We need an autonomous mobile manipulator for chip plants: a self-driving base, a cabinet with a work deck and a six-axis 20 kg arm with its gripper. Technicians now carry heavy process rings to the machines by hand, and plants want that done without people. Each robot is built to order for one plant, about 50 a year, so customers hang their own tools on it (flange to ISO 9409-1-50-4-M6). They also want one firm to answer for the whole machine, so the arm has to be ours.

It lifts rings of up to 15 kg by the bore, which is 335 to 340 mm across and up to 12 mm thick. The arm should reach at least 1.6 m from its shoulder to the tool flange, with that load. Base and cabinet must stay within 1.05 by 0.8 m, and with the arm folded it has to pass a 2.2 m door. Raised floors limit us to 500 kg. It drives at 1.2 m/s, takes ramps of 7% and works 6 hours on a charge. The machines have two docking cones, 474 mm apart and 565 mm above the floor, up to 60 mm across, and it may dock on either side. People walk around it, so it has to pass ISO 3691-4 and ISO 10218. It's a cleanroom: no cables outside the arm.

Keep the build cost under 85,000 dollars. We're a machining and sheet metal shop with an assembly bench. We can't pay for moulds or press tools at this volume, and two fitters with a small hoist put each robot together, so nothing should need more hands than that.

The designer's answer:

## What the long reach does to a small base

The hard case is a 15 kg ring held at full reach over the side. With a 5 kg gripper the arm carries 20 kg. I estimate the holding torques, each joint in its worst pose, at 711 N m for J2 (shoulder), 276 for J3 (elbow), 80 for J4 and 57 for J5. These figures size the joints, and the same moment tries to tip a machine that may be only 0.8 m wide.

## Standing on jacks, driving on wheels

One option is to let the wheels carry the arm's reaction. In a body at the full 0.8 m, castors could stand about 309 mm from the centreline, but their 25 mm trail can bring the contact in to 284 mm. The tyres would still give under the arm. Four electric jacks stand at 286 and 296 mm in a narrower body, and on rigid screws. Each holds 6 kN; robot and ring, with ballast, weigh about 4.8 kN, so even one jack could carry it all. The stroke is 40 mm and the floor clearance 28 mm.

For driving, four mecanum wheels would need four motors. Two 180 mm wheels with 750 W servos turn the base on the spot for half of that. At 900 degrees a second they run at 1.4 m/s. Each wheel shares a rocker with a front castor, so it stays on the floor. The pivot lies 175 mm from the wheel and 180 mm from the castor, which splits the load almost evenly.

At the foot of a 7% ramp a drive wheel must drop 0.07 × 355 × 317 / 672 = 11.7 mm below the line of the castors. The rockers swing 3 degrees each way and allow 13 mm. The climb takes about 330 N; the wheels give 2 × 44 / 0.09 = 978 N at rated torque.

## A heavy base, and an arm sunk into it

The chassis is welded mainly from 8 mm S235 plate, laser-cut, with sawn posts. An aluminium profile frame would be lighter, but weight down here holds the robot upright. A steel plate of 600 × 410 × 20 mm, welded under the cabinet's floor, is there for its 36 kg alone. Six M12 screws tie the cabinet to the posts.

If the arm stood on the deck, its folded elbow would reach 2,160 mm, only 40 mm under the door. So the foot goes 190 mm below the deck, onto a 25 mm steel plate on four square tubes, and the folded height falls to 1,970 mm. The deck then carries none of the arm's moment. Twelve M8 screws on a 183 mm circle hold the foot. At J2's peak of 1,140 N m the worst one sees 4 × 1,140 / (12 × 0.183) = 2.1 kN.

## Six joints, four sizes

One joint size for all six would save drawings. But the largest reducer weighs 9.4 kg and the smallest 1.2. The extra 8.1 kg at J5, 1.64 m out, would add 131 N m at J2, and 842 N m is more than its 780 rated. So I step down:

| Joint | Reducer | Holds, N m | Rated / peak, N m |
|---|---|---|---|
| J1, J2 | 45, 160:1 | J2: 711 | 780 / 1,140 |
| J3 | 32, 160:1 | 276 | 281 / 480 |
| J4 | 25, 100:1 | 80 | 95 / 200 |
| J5, J6 | 20, 100:1 | J5: 57 | 64 / 107 |

Each joint is a cartridge built on the bench: bought strain wave reducer with its crossed roller bearing, frameless motor, spring brake, encoder and drive board. We turn the cans and cable tubes from 6061, and the shafts and torque sensors from 7075. J2's brake holds 7 × 160 = 1,120 N m at the output, above the load and below the reducer's peak.

Everything is hollow, because no cable may show. Two supply cores and a bus cable run from board to board. The large power plug needs 17.2 mm, and the tubes at J3 and J4 have an 18 mm bore, so finished leads thread through plug first.

## Links cast in sand, covers printed

The links are bent tubes with a machined seat at each end. Milling them from solid wastes most of the block, and die casting needs tools that 50 robots can't repay. Sand casting in A356 needs only patterns and cores. Walls are 5 and 6 mm on the four large links. At 1,140 N m the upper arm sees about 10 MPa just above its hub, so casting and stiffness set the wall.

Slanted openings let a key reach the hub screws and the boards. Their covers are PA12 sintered from powder, which follows the links' curves without a mould. The price is in the castings: each of the 20 cover bosses is thicker than the wall that feeds it, and needs a chill in the core.

## Holding a ring by its bore

One motor turns a stainless cam with three slanted slots, which moves three jaws on bought rail guides. Three separate actuators would need synchronising. The jaws travel 9 mm. Drawn in, their caps enter a 333 mm bore; spread, the rollers reach 344 mm. The ring lies on acetal pads, with 26 mm between pads and caps. At the cam's 3 N m each jaw presses with 33 to 43 N before friction, least in the widest bore. The caps stand 3 mm beyond the rollers, over the rim, so the ring doesn't hang on friction alone.

Plates are laser-cut 6061, and the box is closed with thin 5052 sheet.

## Skins, docking and power

The cabinet's ends are 2 mm steel rolled round the corners; the sides are flat aluminium panels. Turned stainless sockets with 64 mm mouths take the docking cones. They are screwed to the frame, so a panel comes off without disturbing them. Both sides have a pair.

Two 51.2 V, 30 Ah packs hold 3,072 Wh, or 512 W for six hours. They are drawers of about 19 kg with their steel fronts, one at each end, on blind-mate plugs. Two contactors in series isolate the drives.

Two scanners at opposite corners under the cabinet see all round the base, and a third stands on the deck. A rubber edge rings the base, and there is a stop button at each end. The safety controller lets the wheels turn only with the jacks home and the arm folded. It lets the arm unfold only with all four jacks loaded.

## Building and reaching it again

The chassis is welded and coated first, then gets rockers, wheels and jacks. The cabinet frame is bolted on and wired. Meanwhile the arm is built and calibrated on a bench. Its foot is 200 mm across with no flange, so the hoist lowers the whole arm through the deck's 203 mm collar onto two dowels. It is screwed down from below and comes out the same way. Covers and panels go on last. The side skirts come off by latches.

## Check against the brief

- **15 kg ring, 20 kg with gripper:** not shown, to be tested. By estimate J3 holds at 98% of its rating, and speeding up draws on its peak. Weighed parts must settle it, or J3 needs a larger reducer.
- **Reach 1.6 m:** met for length, 0.925 + 0.715 + 0.135 = 1.78 m; the load hangs on J3.
- **Ring bore 335 to 340 mm, 12 mm thick:** met for size. In the smallest bore the drawn-in caps have only 1.4 mm of room all round, so finding the ring that closely is to be tested.
- **Base and cabinet 1.05 × 0.8 m:** met, 951 × 696 mm over switch key and bumpers. The folded arm overhangs: the gripper stands about 170 mm past one side and the wrist's handle about 95 mm past the front, and route planning must allow for both. The scanners' protective fields take in both, and are set for the plant's widest ring in the gripper, or it could strike a passer-by; the robot therefore needs wider aisles, and whether the plants have them is still to be asked. A tool merely kept within 0.6 m of J1 could stand out much further, so the wheels turn only with the arm folded.
- **Door 2.2 m:** met, 1.97 m.
- **500 kg:** to be weighed, with the sliding sockets that the estimate leaves out. The budget is 385 kg before ballast, but the pieces as drawn add up to about 434, and the 36 kg ballast plate makes it 470, or 485 with the ring, which leaves 15 for the sliding sockets. With the arm out over one side, two jack feet of 47 mm carry most of it, so the load on a single floor tile is to be tested against each plant's limit.
- **1.2 m/s and 7% ramps:** met for speed, 1.4 m/s, and for wheel drop, 13 mm against 11.7. Grip on the ramp is to be worked out from the drive wheels' load.
- **6 hours:** to be tested. The 24 V units alone take 216 of the 512 W, so the duty cycle must be worked out.
- **Tool flange:** met, four M6 on a 50 mm circle with a 31.5 mm bore.
- **Docking cones:** not met. The sockets' size and place are right while the robot stands on its wheels, but these can't move it sideways onto the cones. Each pair of sockets must slide out and lock, by a stroke to be worked out from the cones' length, and the arm must first fold its gripper to the side away from the machine; the slides take room in the cabinet and money. The jacks then lift it a little, and how the cones take that is to be tested. Seated cones leave no room upward, so the slides must also float in height.
- **No cables outside the arm:** met, they run through the joints. Two cabinet fans move air, so particles are to be tested against each plant's class.
- **ISO 3691-4 and ISO 10218:** ISO 3691-4 isn't met: the corner scanners look out 230 mm or more above the floor, over its 200 mm test cylinder for a person lying down, and must sit lower. The rest is to be tested, after a risk assessment.
- **50 a year without moulds or press tools:** met, with sand patterns and printing.
- **Two fitters and a hoist:** to be tested on the first robot.
- **85,000 dollars:** not costed, and needs quotes before release. Sand castings, printed covers, laser-cut plate and bought drive units serve it.

Weak spots: on the jacks I estimate 485 × 9.81 × 0.286 − 711 = 650 N m left against tipping, and J2 can add 429. Without the ballast plate 550 would be left at 434 kg, and only about 410 at the budget's 385. A limit on the motor wouldn't restrain J2's brake, so the plate rides along, at some cost in running time. If the first robot weighs less than 470 kg, the plate must be thicker: even 85 kg would take only 47 of the 70 mm under the floor. The joints have no hard stops; lowered to nearly 90 degrees, the upper arm can meet the deck scanner, and only the controller's safe zones prevent it. Unless these are shown to meet ISO 10218, J2 needs a hard stop. The smallest motor cans have just 1.3 mm of metal outside their flange holes, and its strength is still to be worked out.

## Sliding sockets and lower scanners still to come

The model that follows has neither, and that holds up its release: without sliding sockets it can't dock, and with the corner scanners where they are it doesn't meet ISO 3691-4.

design.py (build123d, millimetres) builds the pieces and their assembly, and ends with product, the parts list, where each made piece names the folder of its shop programs. Its other words: bodies: what moves as one, the first standing still; joins: how the copies of a body hold; joints: a tree, each at 0 in the pose drawn; stops: copies that meet at the end of a range; loops: pins that close a linkage; couples: gears, screws, belts and cables; rolls: how it runs on the floor; cables: drawn only; order: each copy with the way it comes from, and how far; show: about six seconds of the product at work; along: threaded on before the wire is fixed; yearly: how many are made in a year; spec: the ratings, loads, sizes and flows of such a product; drives: what moves each axis; tools: tool points with their payload. Part 1 of 6:

FILE: design.py
"""Mobile manipulator: a two-wheel drive base, a cabinet with a work deck, a six-axis 20 kg arm and a three-jaw ring gripper."""

import math
from collections import defaultdict, namedtuple
from contextlib import contextmanager
from functools import cache
from types import SimpleNamespace as Sizes

from build123d import *


UP, DOWN, FRONT, REAR, LEFT, RIGHT = (0, 0, 1), (0, 0, -1), (-1, 0, 0), (1, 0, 0), (0, 1, 0), (0, -1, 0)
SIDES = (1, -1)
ON_FACE = (Align.CENTER, Align.CENTER, Align.MIN)
LEAD_IN = 0.5
GLUE_PLAY = 0.05
SLIP_PLAY = 0.1
BEARING_PRESS = 0.02

# Metric screws: pitch, clearance hole, cap head's diameter, key
PITCH = {3: 0.5, 4: 0.7, 5: 0.8, 6: 1, 8: 1.25, 12: 1.75}
CLEAR = {3: 3.4, 4: 4.5, 5: 5.5, 6: 6.6, 8: 9, 12: 13.5}
HEAD = {3: 5.5, 4: 7, 5: 8.5, 6: 10, 8: 13, 12: 18}
KEY = {3: 2.5, 4: 3, 5: 4, 6: 5, 8: 6, 12: 10}
SUNK_HEAD, DRILL_POINT = 2.24, 0.3  # a countersunk head and a drill's point, in diameters
SHEET_SCREW, HEAD_PLAY = 3, 0.5

# Outline of base and cabinet
LENGTH, WIDTH, CORNER, SKIN = 900, 666, 70, 2
SEAM_X, SEAM_GAP = 347, 0.6
BASE_TOP, CABINET_Z, DECK_Z, DECK_T = 220, 290, 780, 5
DECK_UNDER = DECK_Z - DECK_T
HALF_L, HALF_W = LENGTH / 2, WIDTH / 2
INNER_X, INNER_Y = HALF_L - SKIN, HALF_W - SKIN
CORNER_X, CORNER_Y = HALF_L - CORNER, HALF_W - CORNER
LENS_H, LENS_T, LENS_LIP, BASE_LENS_Z, CABINET_LENS_Z = 23, 3, 4, 87, 675
BUMPER_W, BUMPER_H = 15, 22
LATCH_X, LATCH_Z, LATCH_W, LATCH_H, LATCH_T = 142, 104, 29, 42, 3
LATCH_RECESSES = [(8, 6, 2), (-9, 9, 1)]
LATCH_BODY, LATCH_WALL, LATCH_PIVOT, LATCH_REACH, LATCH_OPEN = (23, 36, 5), 2, 12.5, 28, 98
SKIRT_SCREW_Y, SKIRT_SCREW_Z = 220, 85

# Chassis
FLOOR_Z, PLATE_T = 28, 8
FLOOR_TOP = FLOOR_Z + PLATE_T
TOP_PLATE_Z = BASE_TOP - SKIN - PLATE_T
WALL_H = TOP_PLATE_Z - FLOOR_TOP
BAY_Y, WALL_X, CROSS_WALL_X = 112, 428, 146
WALL_Y = BAY_Y + PLATE_T
POST_D, POST_Y = 40, WALL_Y + 20
POSTS = [(x, side * POST_Y) for x in (-245, 120, 245) for side in SIDES]
LUG, LUG_H, BRACKET, BRACKET_SCREWS = 20, 80, (50, 40, 4, 114), [(-14, 26), (14, 26)]
BAY_POST_Y, DOOR_SCREW_Z = WALL_Y + LUG / 2, (60, 186)
DOOR_SCREWS = [(side * BAY_POST_Y, z) for side in SIDES for z in DOOR_SCREW_Z]
LID_SCREWS = [(x, side * 190) for x in (-300, 0, 300) for side in SIDES]
DUCT_D, DUCT_WALL = 80, 3

# Running gear
WHEEL_D, WHEEL_W, WHEEL_Y, WHEEL_PCD, WHEEL_WEB, WHEEL_PILOT = 180, 50, 270, 46, 12, 30
AXLE_Z = WHEEL_D / 2
CASTOR_X, CASTOR_Y, CASTOR_D, CASTOR_W, CASTOR_H, CASTOR_TRAIL, CASTOR_RACE = 355, 252, 80, 32, 108, 25, 64  # the front ones as far into the corners as their swing allows
CASTOR_PLATE, CASTOR_SCREWS, CASTOR_PAD_T, OUTRIGGER_T = (100, 85, 5), (80, 60), 15, 12
CASTOR_SWEEP = CASTOR_TRAIL + CASTOR_D / 2 + 9
REAR_CASTOR_X, REAR_CASTOR_Y, REAR_SWEEP = 317, 215, CASTOR_SWEEP - 4  # they don't rock, and leave the rear corners to the jacks
ROCKER_Y, ROCKER_T, NOSE_Z, NOSE_H, NOSE_END, NOSE_PITCH = 215, 40, CASTOR_H + CASTOR_PAD_T, 40, 32, 32
ROCKER_IN, ROCKER_OUT = ROCKER_Y - ROCKER_T / 2, ROCKER_Y + ROCKER_T / 2
PIVOT_X, PIVOT_D, PIVOT_BAR, BUSH_D, BUSH_L, BUSH_FLANGE, BUSH_T = -175, 25, 32, 30, 16, 38, 2  # with the arm folded, the pivots stay ahead of the weight under full braking
STOP_X, STOP_D, STOP_PLAY = -88, PIVOT_BAR, 4.5  # a drive wheel drops 13 below its castors, enough for the foot of a 7% ramp
ARCH_W, ARCH_TOP, WHEEL_WINDOW_Y = 108, 190, 152
ROCK = round(math.degrees(STOP_PLAY / (STOP_X - PIVOT_X)), 2)
GEAR_D, GEAR_FLANGE, GEAR_SCREWS, SERVO, SERVO_L = 70, 90, 72, 80, 145
PACK, PACK_SCREWS = (232, 216, 165), [(side * 90, z) for side in SIDES for z in DOOR_SCREW_Z]
PACK_PLUG, PACK_PLUG_Z, PACK_SOCKET_SCREWS = (44, 18, 20), 160, [(-34, 0), (34, 0)]
PACK_PIN, PACK_POLES, PACK_SOCKET_L = (6, 14), [(-6, 0), (6, 0)], WALL_X - PACK[0] - CROSS_WALL_X - PLATE_T - 2
PACK_SIGNAL_PIN, PACK_SIGNAL_Y = (2, 10), 15  # shorter than the poles: they meet last and part first
BUMPER_SOCKET, BUMPER_SOCKET_SCREWS, BUMPER_LEAD_X, BUMPER_LEAD_Y = (36, 16, 14), [(-12, 0), (12, 0)], 200, 160
WHEEL_DRIVER_X, WHEEL_DRIVER_Y = 170, 225
CHARGE_Z, CHARGE_BLOCK, CHARGE_PLATE, CHARGE_PITCH = 143, (250, 64), (60, 48, 4), 70
CHARGE_STUD, PLATE_SCREWS, CHARGE_SLOT, CABLE_LUG = (0, 15), [(-20, -15), (20, -15)], 14, (11, 2, 8, 22)  # the lug: palm's width and thickness, barrel, reach
CHARGE_POLES, CHARGE_BLOCK_SCREWS = [(k * CHARGE_PITCH, 0) for k in (1, 0, -1)], [(side * (CHARGE_BLOCK[0] / 2 - 12), 0) for side in SIDES]  # plus, pilot, minus
CHARGE_PLUG, CHARGE_PLUG_AT, CHARGE_PLUG_SCREWS = (24, 30, 74), (431, 173), [(-18, 0), (18, 0)]

# Four jacks carry the base while the arm reaches out
JACK_D, JACK_PLAY, JACK_STROKE, JACK_PORT_Z = 56, 1, 40, 160
RAM_D, RAM_FOOT, RAM_COLLAR, RAM_GUIDE = 32, (47, 12), (40, 10), 30
JACK_SEAT, JACK_FORK, JACK_PIN_Z = 172, (40, 30, 34), 191
JACK_ARM_T, JACK_ARM_TIP, JACK_ARM_SCREWS = 15, 20, (135, 240)
FRONT_JACK, REAR_JACK = (-252, 296), (WALL_X - LUG - JACK_ARM_T / 2, 286)  # a rear arm lies against its bay post
FRONT_WAY, FRONT_WAY_D, REAR_WAY, REAR_WAY_SIZE = (175, 150), 16, (180, 174), (60, 48)  # for the cables

# Cabinet frame
CABINET_FLOOR_T, TOP_FRAME_T, TUBE, TUBE_WALL, TUBE_CORNER = 10, 6, 40, 5, 5
CABINET_FLOOR = CABINET_Z + CABINET_FLOOR_T
TOP_FRAME_Z = DECK_UNDER - TOP_FRAME_T
UPRIGHT_X, HANGER_L = 342, 126
DOCK_PLATE_Z, DOCK_PLATE_T = (435, 630), 6
SENSOR_BAR_Z, SENSOR_BAR_T = (648, 745), 3
ARM_PLATE, ARM_PLATE_T, LEG, LEG_PITCH = (310, 360), 25, 60, (236, 286)
ACCESS_HOLE = 26
BALLAST = (600, 410, 20)  # under the cabinet's floor; brings the robot to 470 kg
FAN, FAN_T, FAN_SCREWS, FAN_Y, FAN_Z = 120, 25, 105, 100, 450
VENT_SLOT, VENT_PITCH = (90, 6), 12
CONTROLS_Z, BUTTON_Y, BUTTON_TRAVEL, MAIN_SWITCH = 560, 90, 3, (60, 60, 58)
SELECTOR_Y, SELECTOR_STEP, SELECTOR_WAYS, CONTROL_DEPTH = 150, 30, 6, 40

# Electrical units on the cabinet's floor: size, place
Unit = namedtuple("Unit", "size at")
ARM_CONTROLLER, COMPUTER, CONVERTER = Unit((290, 220, 150), (-225, 0)), Unit((220, 130, 70), (-180, 235)), Unit((220, 115, 55), (-180, -235))
SAFETY_CONTROLLER, NETWORK_SWITCH, FUSE_BLOCK = Unit((130, 110, 110), (40, 240)), Unit((120, 90, 40), (220, 240)), Unit((60, 140, 50), (0, -240))
WHEEL_DRIVER, PRECHARGE, PRECHARGE_RELAY = (110, 100, 45), Unit((50, 28, 16), (118, -305)), Unit((36, 28, 30), (200, -305))
REAR_ROW = 390
JACK_CONTROLLER, LIGHT_CONTROLLER, RELEASE_BATTERY = Unit((70, 100, 50), (REAR_ROW, 232)), Unit((70, 70, 30), (REAR_ROW, 75)), Unit((70, 110, 70), (REAR_ROW, -30))
CONTACTORS, CONTACTOR_D, CONTACTOR_H, CONTACTOR_EARS = [(76, -240), (160, -240), (REAR_ROW, -140)], 54, 60, 70  # two for the drives, one for the charging plates
POWER_BOARD, POWER_BOARD_AT, POWER_BOARD_SCREWS, STANDOFF_H = (120, 90), (252, -236), (110, 80), 12
POWER_INLET, POWER_OUTLETS, INLET_H, OUTLET_H = (-46, 0), [(x, side * 30) for side in SIDES for x in range(-38, 43, 20)], 16, 12
EAR, EAR_T = 16, 3

# Cabinet's front
HATCH_W, HATCH_H, HATCH_Z, HATCH_GAP = 476, 302, 488, 1
SCREEN_W, SCREEN_H = 308, 153
LOCK_Y, LOCK_Z, LOCK_HOLE, LOCK_FLATS, LOCK_PLUG = 158, 611, 19, 16, 12
FRONT_UNIT_Y, FRONT_UNIT_Z, CUP_D, CUP_HOLE, CUP_DEPTH, STOP_HOLE = 136, 696, 95, 84, 40, 22.3
WINDOW_W, WINDOW_H, WINDOW_Z = 75, 22, 709
CAMERA, CAMERA_PROUD, CAMERA_RIBS, CAMERA_GROOVE = 74, 12, 10, (5, 3)
END_SCREW_Y, END_SCREW_Z, TOP_SCREW_Z = 205, 652, 763
RETURN_SCREW_X, RETURN_SCREW_Z = 354, 545
NOTCH_H = 12

# Cabinet's sides
SIDE_SCREW_X, SIDE_SCREW_Z = 332, 618
SOCKET_X, SOCKET_Z, SOCKET_D, SOCKET_T, SOCKET_MOUTH, SOCKET_BODY, SOCKET_DEPTH, SOCKET_PCD = 237, 565, 100, 4, 64, 70, 34, 84
RAIL_L, RAIL_H, RAIL_T, RAIL_Z, RAIL_PITCH = 726, 35, 12, 497, 166
KNOB_D, KNOB_H, KNOB_Z = 26, 10, 457

# Deck
DECK_SCREWS = [(x, side * y) for x, y in ((8, 286), (8, 140), (57, 307), (201, 307), (342, 307), (405, 285), (426, 239)) for side in SIDES] + [(426, 0)]
POCKET, POCKET_DEPTH, POCKET_CUBE = (92, 112), 30, 48
POCKETS = [(-278, 0), (75, -215), (75, 215)]
PANE, PANE_AT, PANE_BEZEL = (126, 190), (317, -188), 20
LID_X, LID_Y, LID_T, LID_TOP, HINGE_BAR_W = (-345, -5), (75, 300), 12, DECK_Z + 15, 22
LID_MID = sum(LID_Y) / 2
HINGE_X, HINGE_PITCH, HINGE_L, HINGE_LEAF, HINGE_T, KNUCKLE = LID_X[0] - 1, 81, 46, 21, 2, 8
LID_OPEN, HINGE_STOP = 105, 8  # the open lid stays behind the front, clear of the stop button
HINGE_Y = [LID_MID + k * HINGE_PITCH for k in (-1, 0, 1)]
PULL, PULL_AT, LID_SLOT, LID_SLOT_AT = (42, 100), (-48, 192), (44, 9), (-36, 266)
SCAN_BOX, SCAN_BOX_X, SCAN_X, SCANNER, SCAN_Z = (124, 126, 76), -87, -90, 100, (800, 859, 890, 936)
CRADLE_W, CRADLE_TOP, CRADLE_SCREW_Z, GROMMET_D = 62, 885, 876, 20
CRADLE_LOW_Z, CRADLE_LOW_PITCH = 829, 66
STAND_AT, STAND_FOOT, STAND_TOP, STAND_POST, STAND_POST_H, STAND_RING = (-238, -232), (160, 115, 10), (120, 105, 8), 15, 80, (84, 44, 22)
AERIAL_AT, EYE_AT, EYE_D = (387, -44), (214, -200), 18
CORNER_SCANNERS = [(-CORNER_X, CORNER_Y), (CORNER_X, -CORNER_Y)]

ARM_X, SHOULDER_Z, UPPER_ARM, FOREARM, WRIST_OFFSET, FLANGE = 182, 1030, 925, 715, 165, 135
LEAN, HANG, HEADING = 22.2, 13.2, -55
J1_SEAM, J2_SEAM, J3_SEAM, J4_SEAM, J5_SEAM, J6_SEAM = -257, 112, 108, 210, 95, 85
SEAM_PLAY = 1
FOOT_Z, FOOT_D, FOOT_PCD, FOOT_BOLTS, FOOT_THREAD = 590, 200, 183, 12, 17  # no flange, so that the whole arm lifts out through the deck's collar
COLLAR_D, COLLAR_H = 210, 15
COVER_WALL, BOSS_D, BOSS_H, COVER_SEAT = 3, 14, 14, 3
WRIST_R, WRIST_BACK, STUB_R, HANDLE_R, MITRE_Z, MITRE, MITRE_BEVEL = 55, 100, 53, 47, -14, 46, (4, 6)
HANDLE_LINE = [(HANDLE_R, -50), (44, -66), (36, -82), (29, -94), (30, -102), (36, -110)]
HANDLE_END = -117
BAND_T, J4_BAND, J5_BAND = 1, 41, 13
KEY_Z, FLANGE_RECESS = J6_SEAM + 26, 7
ISO_PCD, ISO_PILOT, ISO_DOWEL = 50, 31.5, 6  # ISO 9409-1-50-4-M6

# Skins. Each row is an ellipse across the link's YZ plane: inner point y, z, outer point y, z, half width. The skin runs smoothly through the bends of these rows.
SHOULDER_ROWS = [(100, -257, -100, -257, 100), (100, -225, -100, -215, 100), (100, -170, -101, -125, 101), (92, -124, -101, -35, 101), (86, -100, -98, 100, 100), (101, -100, 35, 100, 100), (111, -100, 111, 100, 100)]
# The upper arm's hub slopes back, so that it passes 25 or more over scanner and aerial at any lean to 70 degrees
UPPER_ARM_ROWS = [(112, 100, 112, -100, 100), (117, 100, 146, -100, 100), (126, 100, 180, -100, 100), (118, 130, 232, 10, 96), (106, 220, 244, 170, 92), (106, 340, 246, 330, 88), (108, 480, 241, 480, 81),
                  (110, 620, 238, 630, 79), (116, 740, 238, 770, 81), (122, 815, 239, 915, 84), (128, 843, 238, 1014, 86), (115, 843, 160, 1010, 84), (108, 843, 108, 1007, 82)]
ELBOW_ROWS = [(107, 82, 107, -82, 82), (92, 81, 5, -73, 77), (70, 79, -76, -65, 75), (70, 116, -82, 10, 78), (72, 170, -78, 120, 76), (72, 200, -74, 185, 73), (72, 209, -72, 209, 72)]
FOREARM_ROWS = [(72, 0, -72, 0, 72), (72, 40, -72, 40, 72), (68, 130, -68, 130, 68), (63, 270, -63, 280, 63), (60, 370, -59, 400, 60), (57, 425, -57, 490, 58), (56, 450, -56, 560, 55), (76, 450, 20, 560, 55), (94, 450, 94, 560, 55)]

# Covers: two points y, z of the slanted seam, the cover lying to the left of the way between them; screws across and along the seam from its middle
Cover = namedtuple("Cover", "rows start end screws")
SHOULDER_COVER = Cover(SHOULDER_ROWS, (-101, -113), (52, 100), [(68, -68), (81, 60)])
LOWER_COVER = Cover(UPPER_ARM_ROWS, (240, 125), (154, -100), [(61, -40), (68, 55)])
UPPER_COVER = Cover(UPPER_ARM_ROWS, (162, 1010), (238, 815), [(68, -52), (55, 42)])
ELBOW_COVER = Cover(ELBOW_ROWS, (25, -75), (-78, 120), [(57, -59), (52, 50)])
FOREARM_COVER = Cover(FOREARM_ROWS, (-58, 430), (38, 560), [(37, -39), (45, 27)])

# Keyed plugs, mated with their sockets: length, width, height, the pins' number, pitch and holes, and the diameter of the pocket under them.
# A finished lead is threaded plug first through the empty cable tube
Plug = namedtuple("Plug", "name length width height pins pitch hole pocket")
XT60, XT30 = Plug("Large power plug", 16, 8.4, 25, 2, 7.2, 4.5, 15), Plug("Small power plug", 10.5, 5.4, 19, 2, 5, 1.8, 11)
MR60, MR30 = Plug("Large motor plug", 20, 8.6, 25, 3, 6, 3.3, 19), Plug("Small motor plug", 12, 5.6, 19, 3, 3.5, 1.9, 11)
HOOD, SIGNAL_PLUG_H, PIN_ROOM = 4, 7, 2.5

# Drive boards: outline, bore, screw circle, radius of the motor's socket, of the power outlet and of the others, diameter of the motor's lead, the cable tube's tail (diameter, bore) and the outside of its bush
LARGE_BOARD = Sizes(kind="Large", d=132, bore=36, pcd=96, motor_r=58, outlet_r=32, socket_r=54, power=XT60, motor=MR60, lead=8, tube=(35, 31), bush=39)
MEDIUM_BOARD = Sizes(kind="Medium", d=88, bore=19, pcd=68, motor_r=37.5, outlet_r=24, socket_r=37, power=XT60, motor=MR60, lead=5.5, tube=(21, 18), bush=23)
SMALL_BOARD = Sizes(kind="Small", d=74, bore=14, pcd=60, motor_r=31.5, outlet_r=20, socket_r=31, power=XT30, motor=MR30, lead=4, tube=(16, 12), bush=18)
BOARD_T, PAD_T, HOUSING_FLOOR, HOUSING_WALL, LEAD_SLOT = 1.6, 0.5, 4, 9, 6
SOCKET_ANGLES = {"motor": 270, "power in": 304, "power out": 0, "bus in": 39, "bus out": 64, "encoder": 120, "brake": 166, "gauges": 188}
MOTOR_NOTCH, SIGNAL_NOTCH, SIGNAL_LEADS = 228, 145, 5
BEND = 3.4  # a cable's least radius, in diameters
CAN_FLANGE, SPIGOT, FLAT, PILOT_H, BRAKE_GRIP = 4, 4, 0.8, 1.5, 10
SCALE_T, SCALE_GAP, SCALE_RIM, READER_T, READER_FLANGE, SET_SCREW = 5, 1, 6, 3, 3, (3, 6)
ENCODER_H = 2 * SCALE_T + READER_T + 4 * SCALE_GAP + HOUSING_FLOOR
HOUSING_H = ENCODER_H - READER_FLANGE
TUBE_HEAD, TUBE_SEAT, TUBE_PRESS, SHOULDER_STEP = 3.5, 6, 0.04, 0.5


def joint_sizes(**given):
    """A joint's sizes along its axis: the reducer's flange seats on z = 0 and its output looks up."""
    j = Sizes(**given)
    j.overhang = (j.winding - j.stack) / 2
    j.stack_top = -math.ceil(j.depth + 3 + j.overhang)
    j.stack_end = j.stack_top - j.stack
    j.can_floor = j.stack_end - math.ceil(j.overhang + 3)
    j.bearing_z = j.can_floor - j.bearing[2] - 2
    j.can_end = j.bearing_z - PILOT_H
    j.brake_end = j.can_end - j.brake[1]
    j.motor_scale_z = j.brake_end - SCALE_GAP - SCALE_T
    j.reader_z = j.motor_scale_z - SCALE_GAP - READER_T
    j.output_scale_z = j.reader_z - SCALE_GAP - SCALE_T
    j.board_z = j.brake_end - ENCODER_H - PAD_T
    j.sensor_top = j.out_z + j.sensor[1]
    j.tail, j.recess, j.pilot = j.bearing[0], j.od + 2, j.shaft + 4
    return j


# The four joint sizes. Screws are (circle, count, thread, length); sensor is (diameter, thickness, hub radius, rim's inner radius); ring is the thickness of the link behind it;
# pin is the dowels' diameter, with their length at the reducer's flange and at the sensor; brake is (diameter, length, N m), and slips before the reducer's peak is passed.
SIZE_45 = joint_sizes(size=45, ratio=160, rated=780, peak=1140, od=190, ft=16, body=160, depth=44, out_z=32, out_d=134, bore=52, shaft=62, in_d=70, in_z=-52, grams=(6500, 2000, 860),
                      flange=(180, 12, 6, 30), output=(88, 12, 8, 30), input=(61, 4, 4, 35), link=(162, 16, 6, 20), sensor=(180, 16, 60, 72), ring=12, pin=(6, 24, 16),
                      motor=150, stack=25, winding=40, gap_d=116, rotor=98, rim=3, torque=7.5, rpm=2700, amps=36, motor_grams=(877, 717, 603),
                      can=166, bearing=(50, 65, 7), hollow=40, brake=(112, 18, 7), small_grams=(40, 20, 760, 150), brake_screw=(4, 20), board=LARGE_BOARD)
SIZE_32 = joint_sizes(size=32, ratio=160, rated=281, peak=480, od=142, ft=11, body=110, depth=32, out_z=25, out_d=97, bore=36, shaft=44, in_d=54, in_z=-39, grams=(2700, 900, 400),
                      flange=(132, 12, 5, 25), output=(72, 12, 6, 25), input=(45, 4, 3, 25), link=(122, 8, 6, 20), sensor=(140, 16, 43, 53), ring=12, pin=(5, 20, 16),
                      motor=100, stack=18, winding=30, gap_d=75, rotor=62, rim=2.5, torque=2.8, rpm=2700, amps=17, motor_grams=(306, 255, 212),
                      can=116, bearing=(35, 47, 7), hollow=28, brake=(90, 14, 3), small_grams=(19, 10, 370, 50), brake_screw=(3, 16), board=MEDIUM_BOARD)
SIZE_25 = joint_sizes(size=25, ratio=100, rated=95, peak=200, od=110, ft=9, body=85, depth=27, out_z=21, out_d=76, bore=29, shaft=35, in_d=44, in_z=-33, grams=(1250, 420, 200),
                      flange=(102, 8, 4, 20), output=(57, 8, 5, 20), input=(37, 4, 3, 20), link=(95, 12, 5, 16), sensor=(108, 12, 34, 41), ring=12, pin=(4, 16, 12),
                      motor=85, stack=13, winding=24, gap_d=63, rotor=51, rim=2.2, torque=1.4, rpm=3000, amps=11, motor_grams=(164, 172, 120),
                      can=90, bearing=(30, 42, 7), hollow=24, brake=(76, 14, 2), small_grams=(16, 9, 270, 55), brake_screw=(3, 16), board=MEDIUM_BOARD)
SIZE_20 = joint_sizes(size=20, ratio=100, rated=64, peak=107, od=90, ft=8, body=70, depth=25, out_z=19, out_d=62, bore=21, shaft=26, in_d=38, in_z=-31, grams=(820, 276, 120),
                      flange=(84, 12, 3, 20), output=(46, 8, 4, 20), input=(31.5, 4, 3, 25), link=(77.5, 8, 4, 16), sensor=(88, 12, 27.5, 33.5), ring=10, pin=(3, 16, 12),
                      motor=70, stack=18, winding=28, gap_d=51, rotor=40, rim=2, torque=1.25, rpm=3000, amps=10, motor_grams=(161, 113, 113),
                      can=75, bearing=(25, 32, 4), hollow=18, brake=(68, 14, 1), small_grams=(5, 2, 205, 50), brake_screw=(3, 16), board=SMALL_BOARD)
JOINT_SIZES = (SIZE_45, SIZE_32, SIZE_25, SIZE_20)
BEAM_W, BEAM_RELIEF, AIR_GAP, LIP_SQUEEZE = 14, 0.5, 0.6, 0.8  # the sensor's beams in degrees
PIN_PLAY, PIN_PROUD, PIN_END_ROOM, TOOL_FLANGE_SCREW = 0.05, 6, 1, 40
GAUGE, GAUGE_TERMINAL, TIE_MOUNT, TIE_LOOP = (5, 4, 0.2), (6, 8, 0.6), (12, 12, 4), 16
POST_ANGLE, READER_ANGLE, BRAKE_ANGLE = 30, 60, 90

# Tool: x along the flange's axis, z up
BOX_L, BOX_W, BOX_Z, BOX_END_T, BOX_FLOOR_T, BOX_COVER_T = 166, 100, (-73, 62), 12, 6, 1.5
RING_X, RING_D, RING_BORE, RING_Z, RING_T, HUB_D, HUB_BORE, SPOKE_W = 135, 390, 352, 94, 6, 140, 62, 46
SPOKES, JAWS = (60, 180, 300), (100, 220, 340)
STAR_T, STAR_HUB, STAR_ARM, STAR_REACH, SPACER_R, SPACER_D = 8, 150, 34, 178, 65, 12
STAR_TOP = BOX_Z[1] + STAR_T
GUIDE_R, GUIDE_L, GUIDE_H, CARRIAGE_SCREWS = 95, 70, 13, (15, 20)
JAW_T, JAW_W, JAW_R = 6, 28, (31, 168)
JAW_Z = STAR_TOP + GUIDE_H
CAM_D, CAM_T, CAM_Z, PIN_R, PIN_D, SLOT_ANGLE, SLOT_RUN, CAM_TURN = 112, 6, 74, 40, 6, 25, (-12, 12), (-13, 13)
FINGER_R, FINGER_H, FINGER_PITCH, ROLLER_D, FINGER_BLOCK, CAP_D, CAP_H = 145, 45, 22, 20, (18, 25), 48, 20  # the cap stands 3 beyond the roller, over the part's rim
PAD, PAD_R = (28, 50, 8), 190
STEM_FLANGE, STEM_CONE, STEM_TIP = (55, 8), (36, 22, 72), (12, 26)
PROBE_R, PROBE_L, PORT_AT, PORT_D = 108, 155, (90, -36), 24
COVER_SLOT, COVER_SLOT_Z = (130, 2.5), -56
AMPLIFIER, AMPLIFIER_AT, TAG_READER, TAG_READER_AT = (26, 54, 10), (62, 33), (40, 60, 8), (-24, 30)


# ---------------------------------------------------------------- Places and common features

def at(x=0, y=0, z=0, way=UP):
    """A place whose z axis looks along way."""
    return Plane((x, y, z), x_dir=(0, 1, 0) if abs(way[0]) > 0.9 else (1, 0, 0) if not way[0] else (0, 0, 1), z_dir=way).location


def polar(r, angle):
    return r * math.cos(math.radians(angle)), r * math.sin(math.radians(angle))


def circle_of(d, count, z=0, start=0, way=UP):
    return [at(*polar(d / 2, start + 360 * k / count), z, way) for k in range(count)]


def four(dx, dy, x=0, y=0):
    return [(x + u * dx / 2, y + v * dy / 2) for u in SIDES for v in SIDES]


def on(points, z, way=UP):
    return [at(x, y, z, way) for x, y in points]


def within(frame, places):
    return [frame * place for place in places]


def way_of(place):
    return tuple(round(v, 5) + 0 for v in Plane(place).z_dir)


def point_of(place):
    return tuple(round(v, 3) + 0 for v in place.position)


def turned(profile):
    """A body of revolution about z from its half section (r, z)."""
    return Solid.revolve(Face(Wire.make_polygon([(r, 0, z) for r, z in profile])), 360, Axis.Z)


def broken(profile, *corners, size=LEAD_IN):
    """The half section with a chamfer at each of these corners."""
    out = []
    for k, point in enumerate(profile):
        if k in corners:
            out += [tuple(p + size * (q - p) / math.dist(point, other) for p, q in zip(point, other)) for other in (profile[k - 1], profile[(k + 1) % len(profile)])]
        else:
            out.append(point)
    return out


def ring(outer, inner, z0, z1):
    return [(inner / 2, z0), (outer / 2, z0), (outer / 2, z1), (inner / 2, z1)]


def block(x0, x1, y0, y1, z0, z1, mode=Mode.ADD):
    with Locations(((x0 + x1) / 2, (y0 + y1) / 2, (z0 + z1) / 2)):
        Box(abs(x1 - x0), abs(y1 - y0), abs(z1 - z0), mode=mode)


Drilled = namedtuple("Drilled", "place d depth tap sink ream through flat", defaults=(False,))
HOLE_CHART = []  # every drilled hole of the pieces built so far


def drill(places, d, depth, tap=False, sink=0, ream=False, through=True):
    """Holes that enter against each place's z. A blind thread has its tap drill three pitches deeper."""
    wall = [(sink / 2, 1), (sink / 2, 0), (d / 2, (d - sink) / 2)] if sink else [(d / 2, 1)]
    if through:
        floor = [(d / 2, -depth - 0.2), (0, -depth - 0.2)]
    elif tap:
        core, end = (d - PITCH[d]) / 2, -depth - 3 * PITCH[d]
        floor = [(d / 2, -depth), (core, -depth), (core, end), (0, end)]
    else:
        floor = [(d / 2, -depth), (0, -depth - DRILL_POINT * d)]
    with Locations(*places):
        add(turned([(0, 1), *wall, *floor]), mode=Mode.SUBTRACT)
    HOLE_CHART.extend(Drilled(place, d, depth, tap, sink, ream, through) for place in places)


def tap(places, m, depth, through=True):
    drill(places, m, depth, tap=True, through=through)


def countersink(places, m, depth):
    drill(places, CLEAR[m], depth, sink=SUNK_HEAD * m)


def counterbore(places, m, depth, recess):
    """Clearance holes with a flat seat for the cap head, so far under each place."""
    drill(places, CLEAR[m], depth)
    with Locations(*places):
        add(turned(ring(HEAD[m] + HEAD_PLAY, 0, -recess, 1)), mode=Mode.SUBTRACT)
    HOLE_CHART.extend(Drilled(place, HEAD[m] + HEAD_PLAY, recess, False, 0, False, False, True) for place in places)


def cut_holes(points, d):
    """Plain holes in a sketch."""
    with Locations(*points):
        Circle(d / 2, mode=Mode.SUBTRACT)


def cut_window(point, w, h, r=2):
    with Locations(point):
        RectangleRounded(w, h, r, mode=Mode.SUBTRACT)


def threads(*sets):
    """The tapped holes of a bought unit, from (places, thread, depth)."""
    return [{"male": False, "d": m, "pitch": PITCH[m], "from": point_of(p), "to": point_of(p * Pos(0, 0, -depth))} for places, m, depth in sets for p in places]


def tapped(*sets):
    for places, m, depth in sets:
        drill(places, m, depth, through=False)


# ---------------------------------------------------------------- Standard parts

@cache
def make_cap_screw(m, length):
    with BuildPart() as screw:
        add(turned([(0, -length), (0.39 * m, -length), (m / 2, 0.12 * m - length), (m / 2, 0), (HEAD[m] / 2, 0), (HEAD[m] / 2, 0.9 * m), (HEAD[m] / 2 - 0.1 * m, m), (0, m)]))
        with BuildSketch(Plane.XY.offset(m)):
            RegularPolygon(KEY[m] / 2, 6, major_radius=False)
        extrude(amount=-0.55 * m, mode=Mode.SUBTRACT)
    return screw.part


@cache
def make_flush_screw(m, length):
    head = SUNK_HEAD * m
    with BuildPart() as screw:
        add(turned([(0, -length), (0.4 * m, -length), (m / 2, 0.1 * m - length), (m / 2, (m - head) / 2), (head / 2, 0), (0, 0)]))
        with BuildSketch():
            RegularPolygon(0.32 * m, 6, major_radius=False)
        extrude(amount=-0.4 * m, mode=Mode.SUBTRACT)
    return screw.part


@cache
def make_set_screw(m, length):
    with BuildPart() as screw:
        add(turned([(0, -length), (0.39 * m, -length), (m / 2, 0.12 * m - length), (m / 2, 0), (0, 0)]))
        with BuildSketch():
            RegularPolygon(m / 4, 6, major_radius=False)
        extrude(amount=-0.7 * m, mode=Mode.SUBTRACT)
    return screw.part


@cache
def make_stud_nut():
    return panel_nut(5, 8, 0, 4.7)


@cache
def make_dowel(d, length):
    with BuildPart() as pin:
        add(turned(broken(ring(d, 0, 0, length), 1, 2)))
    return pin.part


# ---------------------------------------------------------------- Joint cartridges

def flange_places(j, z):
    return circle_of(j.flange[0], j.flange[1], z, 180 / j.flange[1])


def output_places(j, z):
    return circle_of(j.output[0], j.output[1], z, 180 / j.output[1])


def input_places(j, z):
    return circle_of(j.input[0], j.input[1], z, 45, DOWN)


def rim_places(j, z):
    return circle_of(j.link[0], j.link[1], z, 180 / j.link[1], DOWN)


def tool_flange_places(z, way=UP):
    """Between the rim's other holes, clear of its dowel and of the key's lead."""
    return [place for k, place in enumerate(circle_of(SIZE_20.link[0], SIZE_20.link[1], z, way=way)) if k % 4]


def pin_place(screws, z, way=UP):
    """The dowel that clocks a circle of screws."""
    return [at(screws[0] / 2, 0, z, way)]


def brake_places(j, z):
    return circle_of(j.brake[0] - 10, 3, z, BRAKE_ANGLE, DOWN)


def post_places(board, z):
    return circle_of(board.pcd, 3, z, POST_ANGLE, DOWN)


def reader_places(board, z):
    return circle_of(board.pcd, 3, z, READER_ANGLE, DOWN)


def output_threads(j):
    return output_places(j, j.out_z), j.output[2], j.output[3] - j.sensor[1] + 2


def input_threads(j):
    return input_places(j, j.in_z), j.input[2], j.input[3] + j.stack_end - j.in_z + 1


def post_threads(j):
    return post_places(j.board, j.brake_end), 3, 9


def reader_threads(j):
    return reader_places(j.board, j.brake_end), 3, 7


def motor_scale_threads(j):
    return [at(j.tail / 2 + SCALE_RIM, 0, j.motor_scale_z + SCALE_T / 2, REAR)], SET_SCREW[0], SCALE_RIM + 1


def output_scale_threads(j):
    return [at(j.board.tube[0] / 2 + SCALE_RIM + 1, 0, j.output_scale_z + SCALE_T / 2, REAR)], SET_SCREW[0], SCALE_RIM + 1.5


def lead_radius(j):
    """Where the motor's lead leaves the can."""
    return (j.gap_d + j.motor - 2 * j.rim - 2) / 4


def encoder_pilot(board):
    """The diameter that centres reader and housing on the brake."""
    return board.pcd + 8 - 2 * HOUSING_WALL


def make_reducer_housing(j):
    with BuildPart() as case:
        add(turned(broken([(j.in_d / 2 + 0.5, -j.depth), (j.body / 2, -j.depth), (j.body / 2, 0), (j.od / 2, 0), (j.od / 2, j.ft), (j.body / 2, j.ft), (j.body / 2, j.out_z - 1),
                           (j.out_d / 2 + 0.4, j.out_z - 1), (j.out_d / 2 + 0.4, 2), (j.shaft / 2 + 0.4, 2), (j.shaft / 2 + 0.4, j.in_z + 12.4), (j.in_d / 2 + 0.5, j.in_z + 12.4)], 1, 6)))
        drill(flange_places(j, j.ft), CLEAR[j.flange[2]], j.ft)
        drill(pin_place(j.flange, j.ft), j.pin[0] + PIN_PLAY, j.ft)
    return case.part


def make_reducer_output(j):
    bore, seat = j.shaft / 2 + 0.4, j.out_z - TUBE_SEAT
    with BuildPart() as disc:
        add(turned(broken([(bore, 2.3), (j.out_d / 2, 2.3), (j.out_d / 2, j.out_z), (j.pilot / 2, j.out_z), (j.pilot / 2, seat), (bore, seat)], 2, 3)))
        tapped(output_threads(j))
        drill(pin_place(j.output, j.out_z), j.pin[0] + PIN_PLAY, j.pin[2] / 2 + PIN_END_ROOM, through=False)
    return disc.part


def make_wave_generator(j):
    with BuildPart() as shaft:
        add(turned(broken([(j.bore / 2, j.in_z), (j.in_d / 2, j.in_z), (j.in_d / 2, j.in_z + 12), (j.shaft / 2, j.in_z + 12), (j.shaft / 2, j.out_z - TUBE_SEAT - 1), (j.bore / 2, j.out_z - TUBE_SEAT - 1)], 1)))
        tapped(input_threads(j))
    return shaft.part


def make_stator(j):
    with BuildPart() as stack:
        add(turned(ring(j.motor, j.gap_d, j.stack_end, j.stack_top)))
    return stack.part


def make_end_winding(j):
    with BuildPart() as copper:
        add(turned(broken(ring(j.motor - 2 * j.rim - 2, j.gap_d + 1, 0, j.overhang), 2, 3, size=1.5)))
    return copper.part


def make_rotor(j):
    with BuildPart() as magnets:
        add(turned(ring(j.gap_d - 2 * AIR_GAP, j.rotor, j.stack_end, j.stack_top)))
    return magnets.part


def can_profile(j):
    bore, stack, coils, seat = (j.body + GLUE_PLAY) / 2, (j.motor + GLUE_PLAY) / 2, j.motor / 2 - j.rim, (j.bearing[1] - BEARING_PRESS) / 2
    step = [(stack, -j.depth - 2), (bore, -j.depth - 2)] if j.motor < j.body else []
    slim = [(stack + 4, j.can_end), (stack + 4, -j.depth - 6), (j.can / 2, -j.depth - 6)] if step else [(j.can / 2, j.can_end)]
    return broken([(bore, 0), (j.od / 2, 0), (j.od / 2, -CAN_FLANGE), (j.can / 2, -CAN_FLANGE), *slim[::-1], (seat, j.can_end), (seat, j.can_floor - 2), (seat - 1.2, j.can_floor - 2), (seat - 1.2, j.can_floor),
                   (coils, j.can_floor), (coils, j.stack_end), (stack, j.stack_end), *step], 0, 3 + len(slim), 4 + len(slim))


def motor_can(j):
    wall = j.can_floor - j.can_end
    with BuildPart() as can:
        add(turned(can_profile(j)))
        drill(flange_places(j, 0), CLEAR[j.flange[2]], CAN_FLANGE)
        drill(pin_place(j.flange, 0), j.pin[0] + PIN_PLAY, CAN_FLANGE)
        tap(brake_places(j, j.can_end), j.brake_screw[0], wall)
        drill([at(*polar(lead_radius(j), -MOTOR_NOTCH), j.can_end, DOWN)], j.board.lead + 1, wall)
    return can.part


def shaft_profile(j):
    top, seat, collar, tail = j.in_z + SPIGOT, (j.rotor - GLUE_PLAY) / 2, j.rotor / 2 + 1.5, j.tail / 2 - 0.01
    spigot = (j.in_d + 0.04) / 2
    return broken([(spigot, top), (collar, top), (collar, j.stack_top), (seat, j.stack_top), (seat, j.stack_end), (tail, j.stack_end), (tail, j.motor_scale_z + SCALE_T),
                   (tail - SHOULDER_STEP, j.motor_scale_z + SCALE_T), (tail - SHOULDER_STEP, j.motor_scale_z), (j.hollow / 2, j.motor_scale_z), (j.hollow / 2, j.in_z), (spigot, j.in_z)], 0, 4, 8)


def rotor_shaft(j):
    with BuildPart() as shaft:
        add(turned(shaft_profile(j)))
        drill(input_places(j, j.stack_end), CLEAR[j.input[2]], j.in_z - j.stack_end)
        block(j.tail / 2 - FLAT, j.tail, -j.tail, j.tail, j.motor_scale_z - 1, j.can_end - 1, Mode.SUBTRACT)  # drives the brake's hub and the motor's scale
    return shaft.part


def make_bearing_ring(j, outer):
    """One ring of the rear bearing; the outer one carries the balls and shields."""
    bore, od, width = j.bearing
    split = bore + 0.35 * (od - bore)
    with BuildPart() as race:
        add(turned(broken(ring(od, split + 0.1, 0, width), 1, 2, size=0.3) if outer else broken(ring(split, bore, 0, width), 0, 3, size=0.3)))
    return race.part


def make_brake_body(j):
    """Its spigot enters the bearing's seat and holds the outer ring; its rear face has a recess for the encoder."""
    hub, disc, recess, spigot = j.tail / 2 + 3.5, j.board.pcd / 2 - 6, encoder_pilot(j.board) / 2, j.bearing[1] / 2
    with BuildPart() as body:
        add(turned([(hub, j.brake_end + PILOT_H), (recess, j.brake_end + PILOT_H), (recess, j.brake_end), (j.brake[0] / 2, j.brake_end), (j.brake[0] / 2, j.can_end), (spigot - 0.03, j.can_end), (spigot - 0.03, j.bearing_z),
                    (spigot - 1.2, j.bearing_z), (spigot - 1.2, j.can_end - 2), (disc + 1, j.can_end - 2), (disc + 1, j.can_end - 6), (hub, j.can_end - 6)]))
        with Locations(Rot(0, 0, -MOTOR_NOTCH)):  # way for the motor's lead
            block(lead_radius(j) - j.board.lead / 2 - 0.5, j.brake[0], -j.board.lead / 2 - 1, j.board.lead / 2 + 1, j.brake_end, j.can_end, Mode.SUBTRACT)
        counterbore(brake_places(j, j.brake_end), j.brake_screw[0], j.brake[1], j.brake[1] - BRAKE_GRIP)
        tapped(post_threads(j), reader_threads(j))
    return body.part


def make_brake_disc(j):
    with BuildPart() as disc:
        with BuildSketch(Plane.XY.offset(j.can_end - 5.8)):
            Circle(j.board.pcd / 2 - 6)
        extrude(amount=3.6)
        with BuildSketch(Plane.XY.offset(j.brake_end)):
            Circle(j.tail / 2 + 3)
        extrude(amount=j.brake[1] - 3)
        with BuildSketch(Plane.XY.offset(j.brake_end)):
            Circle(j.tail / 2 + 0.02)
            with Locations((j.tail / 2 - FLAT + 0.03, 0)):
                Rectangle(j.tail, j.tail, align=(Align.MIN, Align.CENTER), mode=Mode.SUBTRACT)
        extrude(amount=j.brake[1], mode=Mode.SUBTRACT)
    return disc.part


def make_encoder_reader(j):
    """A ring of sensors between the two magnetic scales. Its rim centres it in the brake's recess without bottoming, and three screws of its own clamp its flange to the brake's face."""
    rim, edge, bore = encoder_pilot(j.board) / 2 - 0.02, j.board.pcd / 2 + 4, j.board.tube[0] / 2 + 1.5
    back, spigot = j.brake_end - READER_FLANGE, j.brake_end + PILOT_H - 0.3
    with BuildPart() as reader:
        add(turned(broken([(bore, j.reader_z), (rim, j.reader_z), (rim, back), (edge, back), (edge, j.brake_end), (rim, j.brake_end), (rim, spigot), (rim - 2, spigot),
                           (rim - 2, j.reader_z + READER_T), (bore, j.reader_z + READER_T)], 1, 6, size=0.3)))
        for angle in (MOTOR_NOTCH, SIGNAL_NOTCH):
            with Locations(Rot(0, 0, -angle)):
                block(rim + 0.5, edge + 1, -LEAD_SLOT / 2, LEAD_SLOT / 2, back, j.brake_end, Mode.SUBTRACT)
        drill(post_places(j.board, back), CLEAR[3], READER_FLANGE)
        countersink(reader_places(j.board, back), 3, READER_FLANGE)
    return reader.part


def make_motor_scale(j):
    with BuildPart() as scale:
        add(turned(ring(j.tail + 2 * SCALE_RIM, j.tail - 2 * SHOULDER_STEP + 0.02, j.motor_scale_z, j.motor_scale_z + SCALE_T)))
        tapped(motor_scale_threads(j))
    return scale.part


def make_output_scale(j):
    with BuildPart() as scale:
        add(turned(ring(j.board.tube[0] + 2 * SCALE_RIM + 2, j.board.tube[0], j.output_scale_z, j.output_scale_z + SCALE_T)))
        tapped(output_scale_threads(j))
    return scale.part


def tube_profile(j):
    """The head slips onto its shoulder in the reducer's output and is bonded with oil-proof retaining compound; the tail has a shoulder for the output scale and runs in a bush."""
    tail, bore, head, seat, end = j.board.tube[0] / 2 - 0.02, j.board.tube[1] / 2, (j.pilot - GLUE_PLAY) / 2, j.out_z - TUBE_SEAT, j.brake_end - ENCODER_H
    return broken([(bore, end), (tail, end), (tail, j.output_scale_z + SCALE_T), (tail + SHOULDER_STEP, j.output_scale_z + SCALE_T), (tail + SHOULDER_STEP, seat), (head, seat), (head, seat + TUBE_HEAD), (bore, seat + TUBE_HEAD)], 0, 1, 5, 7, size=0.3)


def cable_tube(j):
    with BuildPart() as tube:
        add(turned(tube_profile(j)))
    return tube.part


def housing_profile(board):
    """The board's side lies on z = 0; the mouth slips over the reader and seats on its flange."""
    r, pilot, seat = board.pcd / 2 + 4, (encoder_pilot(board) + GLUE_PLAY) / 2, board.bush / 2
    return broken([(seat, 0), (r, 0), (r, -HOUSING_H), (pilot, -HOUSING_H), (pilot, -HOUSING_FLOOR), (seat, -HOUSING_FLOOR)], 0, 3)


def plugs_of(board):
    return {"motor": board.motor, "power in": board.power, "power out": board.power}


def encoder_housing(board):
    """Covers the encoder, carries the cable tube's bush and takes the drive board's heat into the joint."""
    with BuildPart() as housing:
        add(turned(housing_profile(board)))
        for angle in (MOTOR_NOTCH, SIGNAL_NOTCH):
            with BuildSketch(), Locations(Rot(0, 0, angle) * Pos(encoder_pilot(board) / 2 + board.d / 2 - LEAD_SLOT / 2, 0)):
                SlotOverall(board.d, LEAD_SLOT)
            extrude(amount=-HOUSING_H, mode=Mode.SUBTRACT)
        for name, plug in plugs_of(board).items():
            with Locations(board_socket(board, name)):
                Cylinder(plug.pocket / 2, 2 * PIN_ROOM, mode=Mode.SUBTRACT)
        drill(on(board_screws(board), 0), CLEAR[3], HOUSING_H)
    return housing.part


def make_tube_bush(board):
    with BuildPart() as bush:
        add(turned(broken(ring(board.bush + TUBE_PRESS, board.tube[0] + 0.04, -HOUSING_FLOOR, 0), 0, 1, 3, size=0.3)))
    return bush.part

def thermal_pad(board):
    """Insulates the board's underside from the housing."""
    with BuildPart() as foil:
        with BuildSketch() as sheet:
            Circle(board.pcd / 2 + 4)
            Circle(board.tube[0] / 2 + 0.5, mode=Mode.SUBTRACT)
            cut_holes(board_screws(board), CLEAR[3])
            for name, plug in plugs_of(board).items():
                cut_holes([board_socket(board, name)], plug.pocket)
            cut_holes([polar(board.pcd / 2 + 4, angle) for angle in (MOTOR_NOTCH, SIGNAL_NOTCH)], 2 * LEAD_SLOT)
            fillet(sheet.face().outer_wire().vertices(), 0.5)
        extrude(amount=PAD_T)
    return foil.part


def sensor_profile(j):
    """The cables leave the bore over a bush."""
    pilot, bore, seat, step_z = j.pilot / 2 - 0.02, j.board.tube[0] / 2, j.board.bush / 2, j.sensor_top - HOUSING_FLOOR
    return broken([(bore, j.out_z - 2), (pilot, j.out_z - 2), (pilot, j.out_z), (j.sensor[2] - 1, j.out_z), (j.sensor[2] - 1, j.out_z + BEAM_RELIEF), (j.sensor[0] / 2, j.out_z + BEAM_RELIEF),
                   (j.sensor[0] / 2, j.sensor_top), (seat, j.sensor_top), (seat, step_z), (bore, step_z)], 0, 1, 6, 7)


def rim_seat(j):
    """Where the heads of the rim's screws bear."""
    return j.out_z + j.link[2] + 1


def torque_sensor(j):
    """Hub and rim, joined by four beams that stand clear of the reducer. Each beam carries one gauge, which reads its shear and not its bending."""
    d, t, hub, rim = j.sensor
    mid, width, under = (hub + rim) / 2, rim - hub, j.out_z + BEAM_RELIEF
    end = BEAM_W / 2 + math.degrees(width / 2 / mid)
    with BuildPart() as sensor:
        add(turned(sensor_profile(j)))
        with BuildSketch(Plane.XY.offset(j.out_z)):
            for k in range(4):
                SlotArc(Edge.make_circle(mid, start_angle=90 * k + end, end_angle=90 * k + 90 - end), width)
        extrude(amount=t, mode=Mode.SUBTRACT)
        drill([place * Rot(180, 0, 0) for place in output_places(j, j.out_z)], CLEAR[j.output[2]], t)
        drill(pin_place(j.output, j.out_z, DOWN), j.pin[0], j.pin[2] / 2, ream=True, through=False)
        drill(pin_place(j.link, under, DOWN), j.pin[0] + PIN_PLAY, t - BEAM_RELIEF)
        counterbore(rim_places(j, under), j.link[2], t - BEAM_RELIEF, rim_seat(j) - under)
        if j is SIZE_20:
            tap(tool_flange_places(under, DOWN), j.link[2], t - BEAM_RELIEF)
    return sensor.part


def gauge_places(j):
    return [Rot(0, 0, 90 * k) * at((j.sensor[2] + j.sensor[3]) / 2, 0, j.sensor_top) for k in range(4)]


def terminal_place(j):
    return at(-(j.board.tube[1] + j.output[0] - HEAD[j.output[2]]) / 4, 0, j.sensor_top)


@cache
def make_strain_gauge():
    with BuildPart() as foil:
        Box(*GAUGE, align=ON_FACE)
    return foil.part


@cache
def make_gauge_terminal():
    with BuildPart() as pads:
        Box(*GAUGE_TERMINAL, align=ON_FACE)
    return pads.part


@cache
def make_tie_mount():
    """With its tie drawn shut round the wires."""
    with BuildPart() as mount:
        Box(*TIE_MOUNT, align=ON_FACE)
        add(at(z=TIE_MOUNT[2] + TIE_LOOP / 2, way=REAR) * turned(ring(TIE_LOOP + 2, TIE_LOOP, -2, 2)))
    return mount.part


def make_joint_seal(j):
    """Sits in the mouth of the housing; its lip is drawn free, and the end face of the next link bends it back."""
    r, lip, tip = j.recess / 2, max(j.sensor[0] / 2 + 1, j.recess / 2 - 2), j.out_z + LIP_SQUEEZE
    with BuildPart() as seal:
        add(turned([(r + 0.1, j.out_z - 6), (r + 0.1, j.out_z - 2), (r - 0.3, j.out_z - 2), (lip + 0.4, tip), (lip - 0.4, tip), (r - 3, j.out_z - 3), (r - 3, j.out_z - 6)]))
    return seal.part


def board_socket(board, name):
    """Where a socket stands on a drive board. All look away from the joint, toward the link's cover."""
    return polar({"motor": board.motor_r, "power out": board.outlet_r}.get(name, board.socket_r), SOCKET_ANGLES[name])


def socket_place(board, name):
    return Pos(board_socket(board, name)) * Rot(0, 0, SOCKET_ANGLES[name] + 90)


def board_screws(board):
    return [polar(board.pcd / 2, -POST_ANGLE - 120 * k) for k in range(3)]


def notches(board):
    """The ways round the board's rim: angle, radius of the lead's centre, width."""
    return [(angle, (board.d - lead) / 2 - 0.3, lead + 2) for angle, lead in ((MOTOR_NOTCH, board.lead), (SIGNAL_NOTCH, SIGNAL_LEADS))]


def bare_board(board):
    with BuildPart() as card:
        with BuildSketch():
            Circle(board.d / 2)
            Circle(board.bore / 2, mode=Mode.SUBTRACT)
            cut_holes(board_screws(board), 3.2)
            for name, plug in plugs_of(board).items():
                with Locations(socket_place(board, name)), GridLocations(plug.pitch, 0, plug.pins, 1):
                    Circle(plug.hole / 2, mode=Mode.SUBTRACT)
            for angle, r, width in notches(board):
                with Locations(Rot(0, 0, angle) * Pos(r + width, 0)):
                    SlotCenterToCenter(2 * width, width, mode=Mode.SUBTRACT)
        extrude(amount=BOARD_T)
    return card.part


def make_plug(plug):
    """Socket and plug as one, mated; two corners are cut off as a key."""
    with BuildPart() as pair:
        with BuildSketch() as outline:
            Rectangle(plug.length, plug.width)
            chamfer(outline.vertices().group_by(Axis.X)[0], plug.width / 3)
        extrude(amount=plug.height)
        with BuildSketch(), GridLocations(plug.pitch, 0, plug.pins, 1):
            Circle(plug.hole / 2 - 0.1)
        extrude(amount=-BOARD_T - PIN_ROOM / 2)
    return pair.part


@cache
def make_large_drive_board():
    return bare_board(LARGE_BOARD)


@cache
def make_medium_drive_board():
    return bare_board(MEDIUM_BOARD)


@cache
def make_small_drive_board():
    return bare_board(SMALL_BOARD)


@cache
def make_large_encoder_housing():
    return encoder_housing(LARGE_BOARD)


@cache
def make_medium_encoder_housing():
    return encoder_housing(MEDIUM_BOARD)


@cache
def make_small_encoder_housing():
    return encoder_housing(SMALL_BOARD)


@cache
def make_large_thermal_pad():
    return thermal_pad(LARGE_BOARD)


@cache
def make_medium_thermal_pad():
    return thermal_pad(MEDIUM_BOARD)


@cache
def make_small_thermal_pad():
    return thermal_pad(SMALL_BOARD)


@cache
def make_motor_can_45():
    return motor_can(SIZE_45)


@cache
def make_motor_can_32():
    return motor_can(SIZE_32)


@cache
def make_motor_can_25():
    return motor_can(SIZE_25)


@cache
def make_motor_can_20():
    return motor_can(SIZE_20)


@cache
def make_rotor_shaft_45():
    return rotor_shaft(SIZE_45)


@cache
def make_rotor_shaft_32():
    return rotor_shaft(SIZE_32)


@cache
def make_rotor_shaft_25():
    return rotor_shaft(SIZE_25)


@cache
def make_rotor_shaft_20():
    return rotor_shaft(SIZE_20)


@cache
def make_torque_sensor_45():
    return torque_sensor(SIZE_45)


@cache
def make_torque_sensor_32():
    return torque_sensor(SIZE_32)


@cache
def make_torque_sensor_25():
    return torque_sensor(SIZE_25)


@cache
def make_torque_sensor_20():
    return torque_sensor(SIZE_20)


@cache
def make_cable_tube_45():
    return cable_tube(SIZE_45)


@cache
def make_cable_tube_32():
    return cable_tube(SIZE_32)


@cache
def make_cable_tube_25():
    return cable_tube(SIZE_25)


@cache
def make_cable_tube_20():
    return cable_tube(SIZE_20)


# ---------------------------------------------------------------- Links

# A seat takes a cartridge: its place is the reducer's. A socket takes a torque sensor: its place is the link's end face, looking into the link.
Seat = namedtuple("Seat", "j place")
Socket = namedtuple("Socket", "j place rim band", defaults=(0, 0))  # rim and band: diameter and length of the recess for a trim band
Link = namedtuple("Link", "rows wall seats sockets covers")
WRIST_Z = FOREARM - J4_SEAM
FOOT_SEAT = Seat(SIZE_45, at(z=SHOULDER_Z + J1_SEAM - SIZE_45.out_z - FOOT_Z))
SHOULDER_LINK = Link(SHOULDER_ROWS, 6, [Seat(SIZE_45, at(y=J2_SEAM - SIZE_45.out_z, way=LEFT))], [Socket(SIZE_45, at(z=J1_SEAM))], [SHOULDER_COVER])
UPPER_ARM_LINK = Link(UPPER_ARM_ROWS, 6, [], [Socket(SIZE_45, at(y=J2_SEAM, way=LEFT)), Socket(SIZE_32, at(0, J3_SEAM, UPPER_ARM, LEFT))], [LOWER_COVER, UPPER_COVER])
ELBOW_LINK = Link(ELBOW_ROWS, 5, [Seat(SIZE_32, at(y=J3_SEAM - SIZE_32.out_z, way=LEFT)), Seat(SIZE_25, at(z=J4_SEAM - SIZE_25.out_z))], [], [ELBOW_COVER])
FOREARM_LINK = Link(FOREARM_ROWS, 5, [Seat(SIZE_20, at(0, J5_SEAM - SIZE_20.out_z, WRIST_Z, LEFT))], [Socket(SIZE_25, at(), 2 * (FOREARM_ROWS[0][4] - BAND_T), J4_BAND)], [FOREARM_COVER])
WRIST_LINK = Link(None, WRIST_R - HANDLE_R, [Seat(SIZE_20, at(z=J6_SEAM - SIZE_20.out_z))], [Socket(SIZE_20, at(y=J5_SEAM - WRIST_OFFSET, way=LEFT), 2 * (STUB_R - BAND_T), J5_BAND)], [])
FLANGE_SOCKET = Socket(SIZE_20, at(z=J6_SEAM), 2 * WRIST_R - 2)
MITRE_PLANE = Plane((0, 0, MITRE_Z), x_dir=(1, 0, 0), z_dir=(0, *polar(1, MITRE - 90)))
HANDLE_SCREWS = [at(side * WRIST_R, 0, MITRE_Z + 12, (side, 0, 0)) for side in SIDES]
INSERT, INSERT_HOLE = (4.7, 3.5), 4.6  # the insert at half its knurl's depth: the crests are 5 across and melt into the hole
HANDLE_INSERTS = [place * Pos(0, 0, -WRIST_LINK.wall - 0.2) for place in HANDLE_SCREWS]


def skin(rows):
    """The smooth solid along a link's rows: half ellipses on each side, blended from row to row."""
    knots = [rows[0], *([(p + q) / 2 for p, q in zip(a, b)] for a, b in zip(rows[1:-2], rows[2:-1])), rows[-1]]
    half = lambda r, side: [(0, r[0], r[1]), (2 * side * r[4], r[0], r[1]), (2 * side * r[4], r[2], r[3]), (0, r[2], r[3])]
    weights = [1, 1 / 3, 1 / 3, 1]
    faces = [Face.make_bezier_surface([half(r, side) for r in span], [weights] * 3) for span in zip(knots, rows[1:-1], knots[1:]) for side in SIDES]
    ends = [Face(Wire([Edge.make_bezier(*half(r, side), weights=weights) for side in SIDES])) for r in (rows[0], rows[-1])]
    return Solid(Shell(faces + ends))


def inset(rows, wall):
    """The rows of the room inside a wall."""
    def line(points, toward):
        normals = [(b - a).normalized().cross(Vector(0, 0, 1)) for a, b in zip(points, points[1:])]
        side = math.copysign(wall, normals[0].dot(toward - points[0]))
        return [p + (a + b) * (side / (1 + a.dot(b))) for p, a, b in zip(points, [normals[0], *normals], [*normals, normals[-1]])]
    inner, outer = [Vector(*r[:2]) for r in rows], [Vector(*r[2:4]) for r in rows]
    return [(a.X, a.Y, b.X, b.Y, r[4] - wall) for a, b, r in zip(line(inner, outer[0]), line(outer, inner[0]), rows)]


def cover_plane(cover):
    (y0, z0), (y1, z1) = cover.start, cover.end
    return Plane((0, (y0 + y1) / 2, (z0 + z1) / 2), x_dir=(1, 0, 0), z_dir=(0, z0 - z1, y1 - y0))


def cover_screws(cover, z=0):
    return [at(side * x, y, z) for x, y in cover.screws for side in SIDES]


def seat_depth(j):
    return CAN_FLANGE + j.flange[3] - j.ft + 3 * PITCH[j.flange[2]] + 1


def socket_depth(j):
    return j.sensor[1] + j.ring


def seat_profile(j, depth):
    mouth, bore = j.out_z - SEAM_PLAY, (j.can + SLIP_PLAY) / 2
    return [(0, mouth + 1), (j.recess / 2, mouth + 1), (j.recess / 2, -CAN_FLANGE), (bore + LEAD_IN, -CAN_FLANGE), (bore, -CAN_FLANGE - LEAD_IN), (bore, -depth), (0, -depth)]


def socket_profile(j, depth):
    r = (j.sensor[0] + SLIP_PLAY) / 2
    return [(0, -1), (r + LEAD_IN, -1), (r + LEAD_IN, 0), (r, LEAD_IN), (r, j.sensor[1]), (j.sensor[3], j.sensor[1]), (j.sensor[3], depth), (0, depth)]


def flange_pin_depth(j):
    return j.pin[1] - CAN_FLANGE - PIN_PROUD
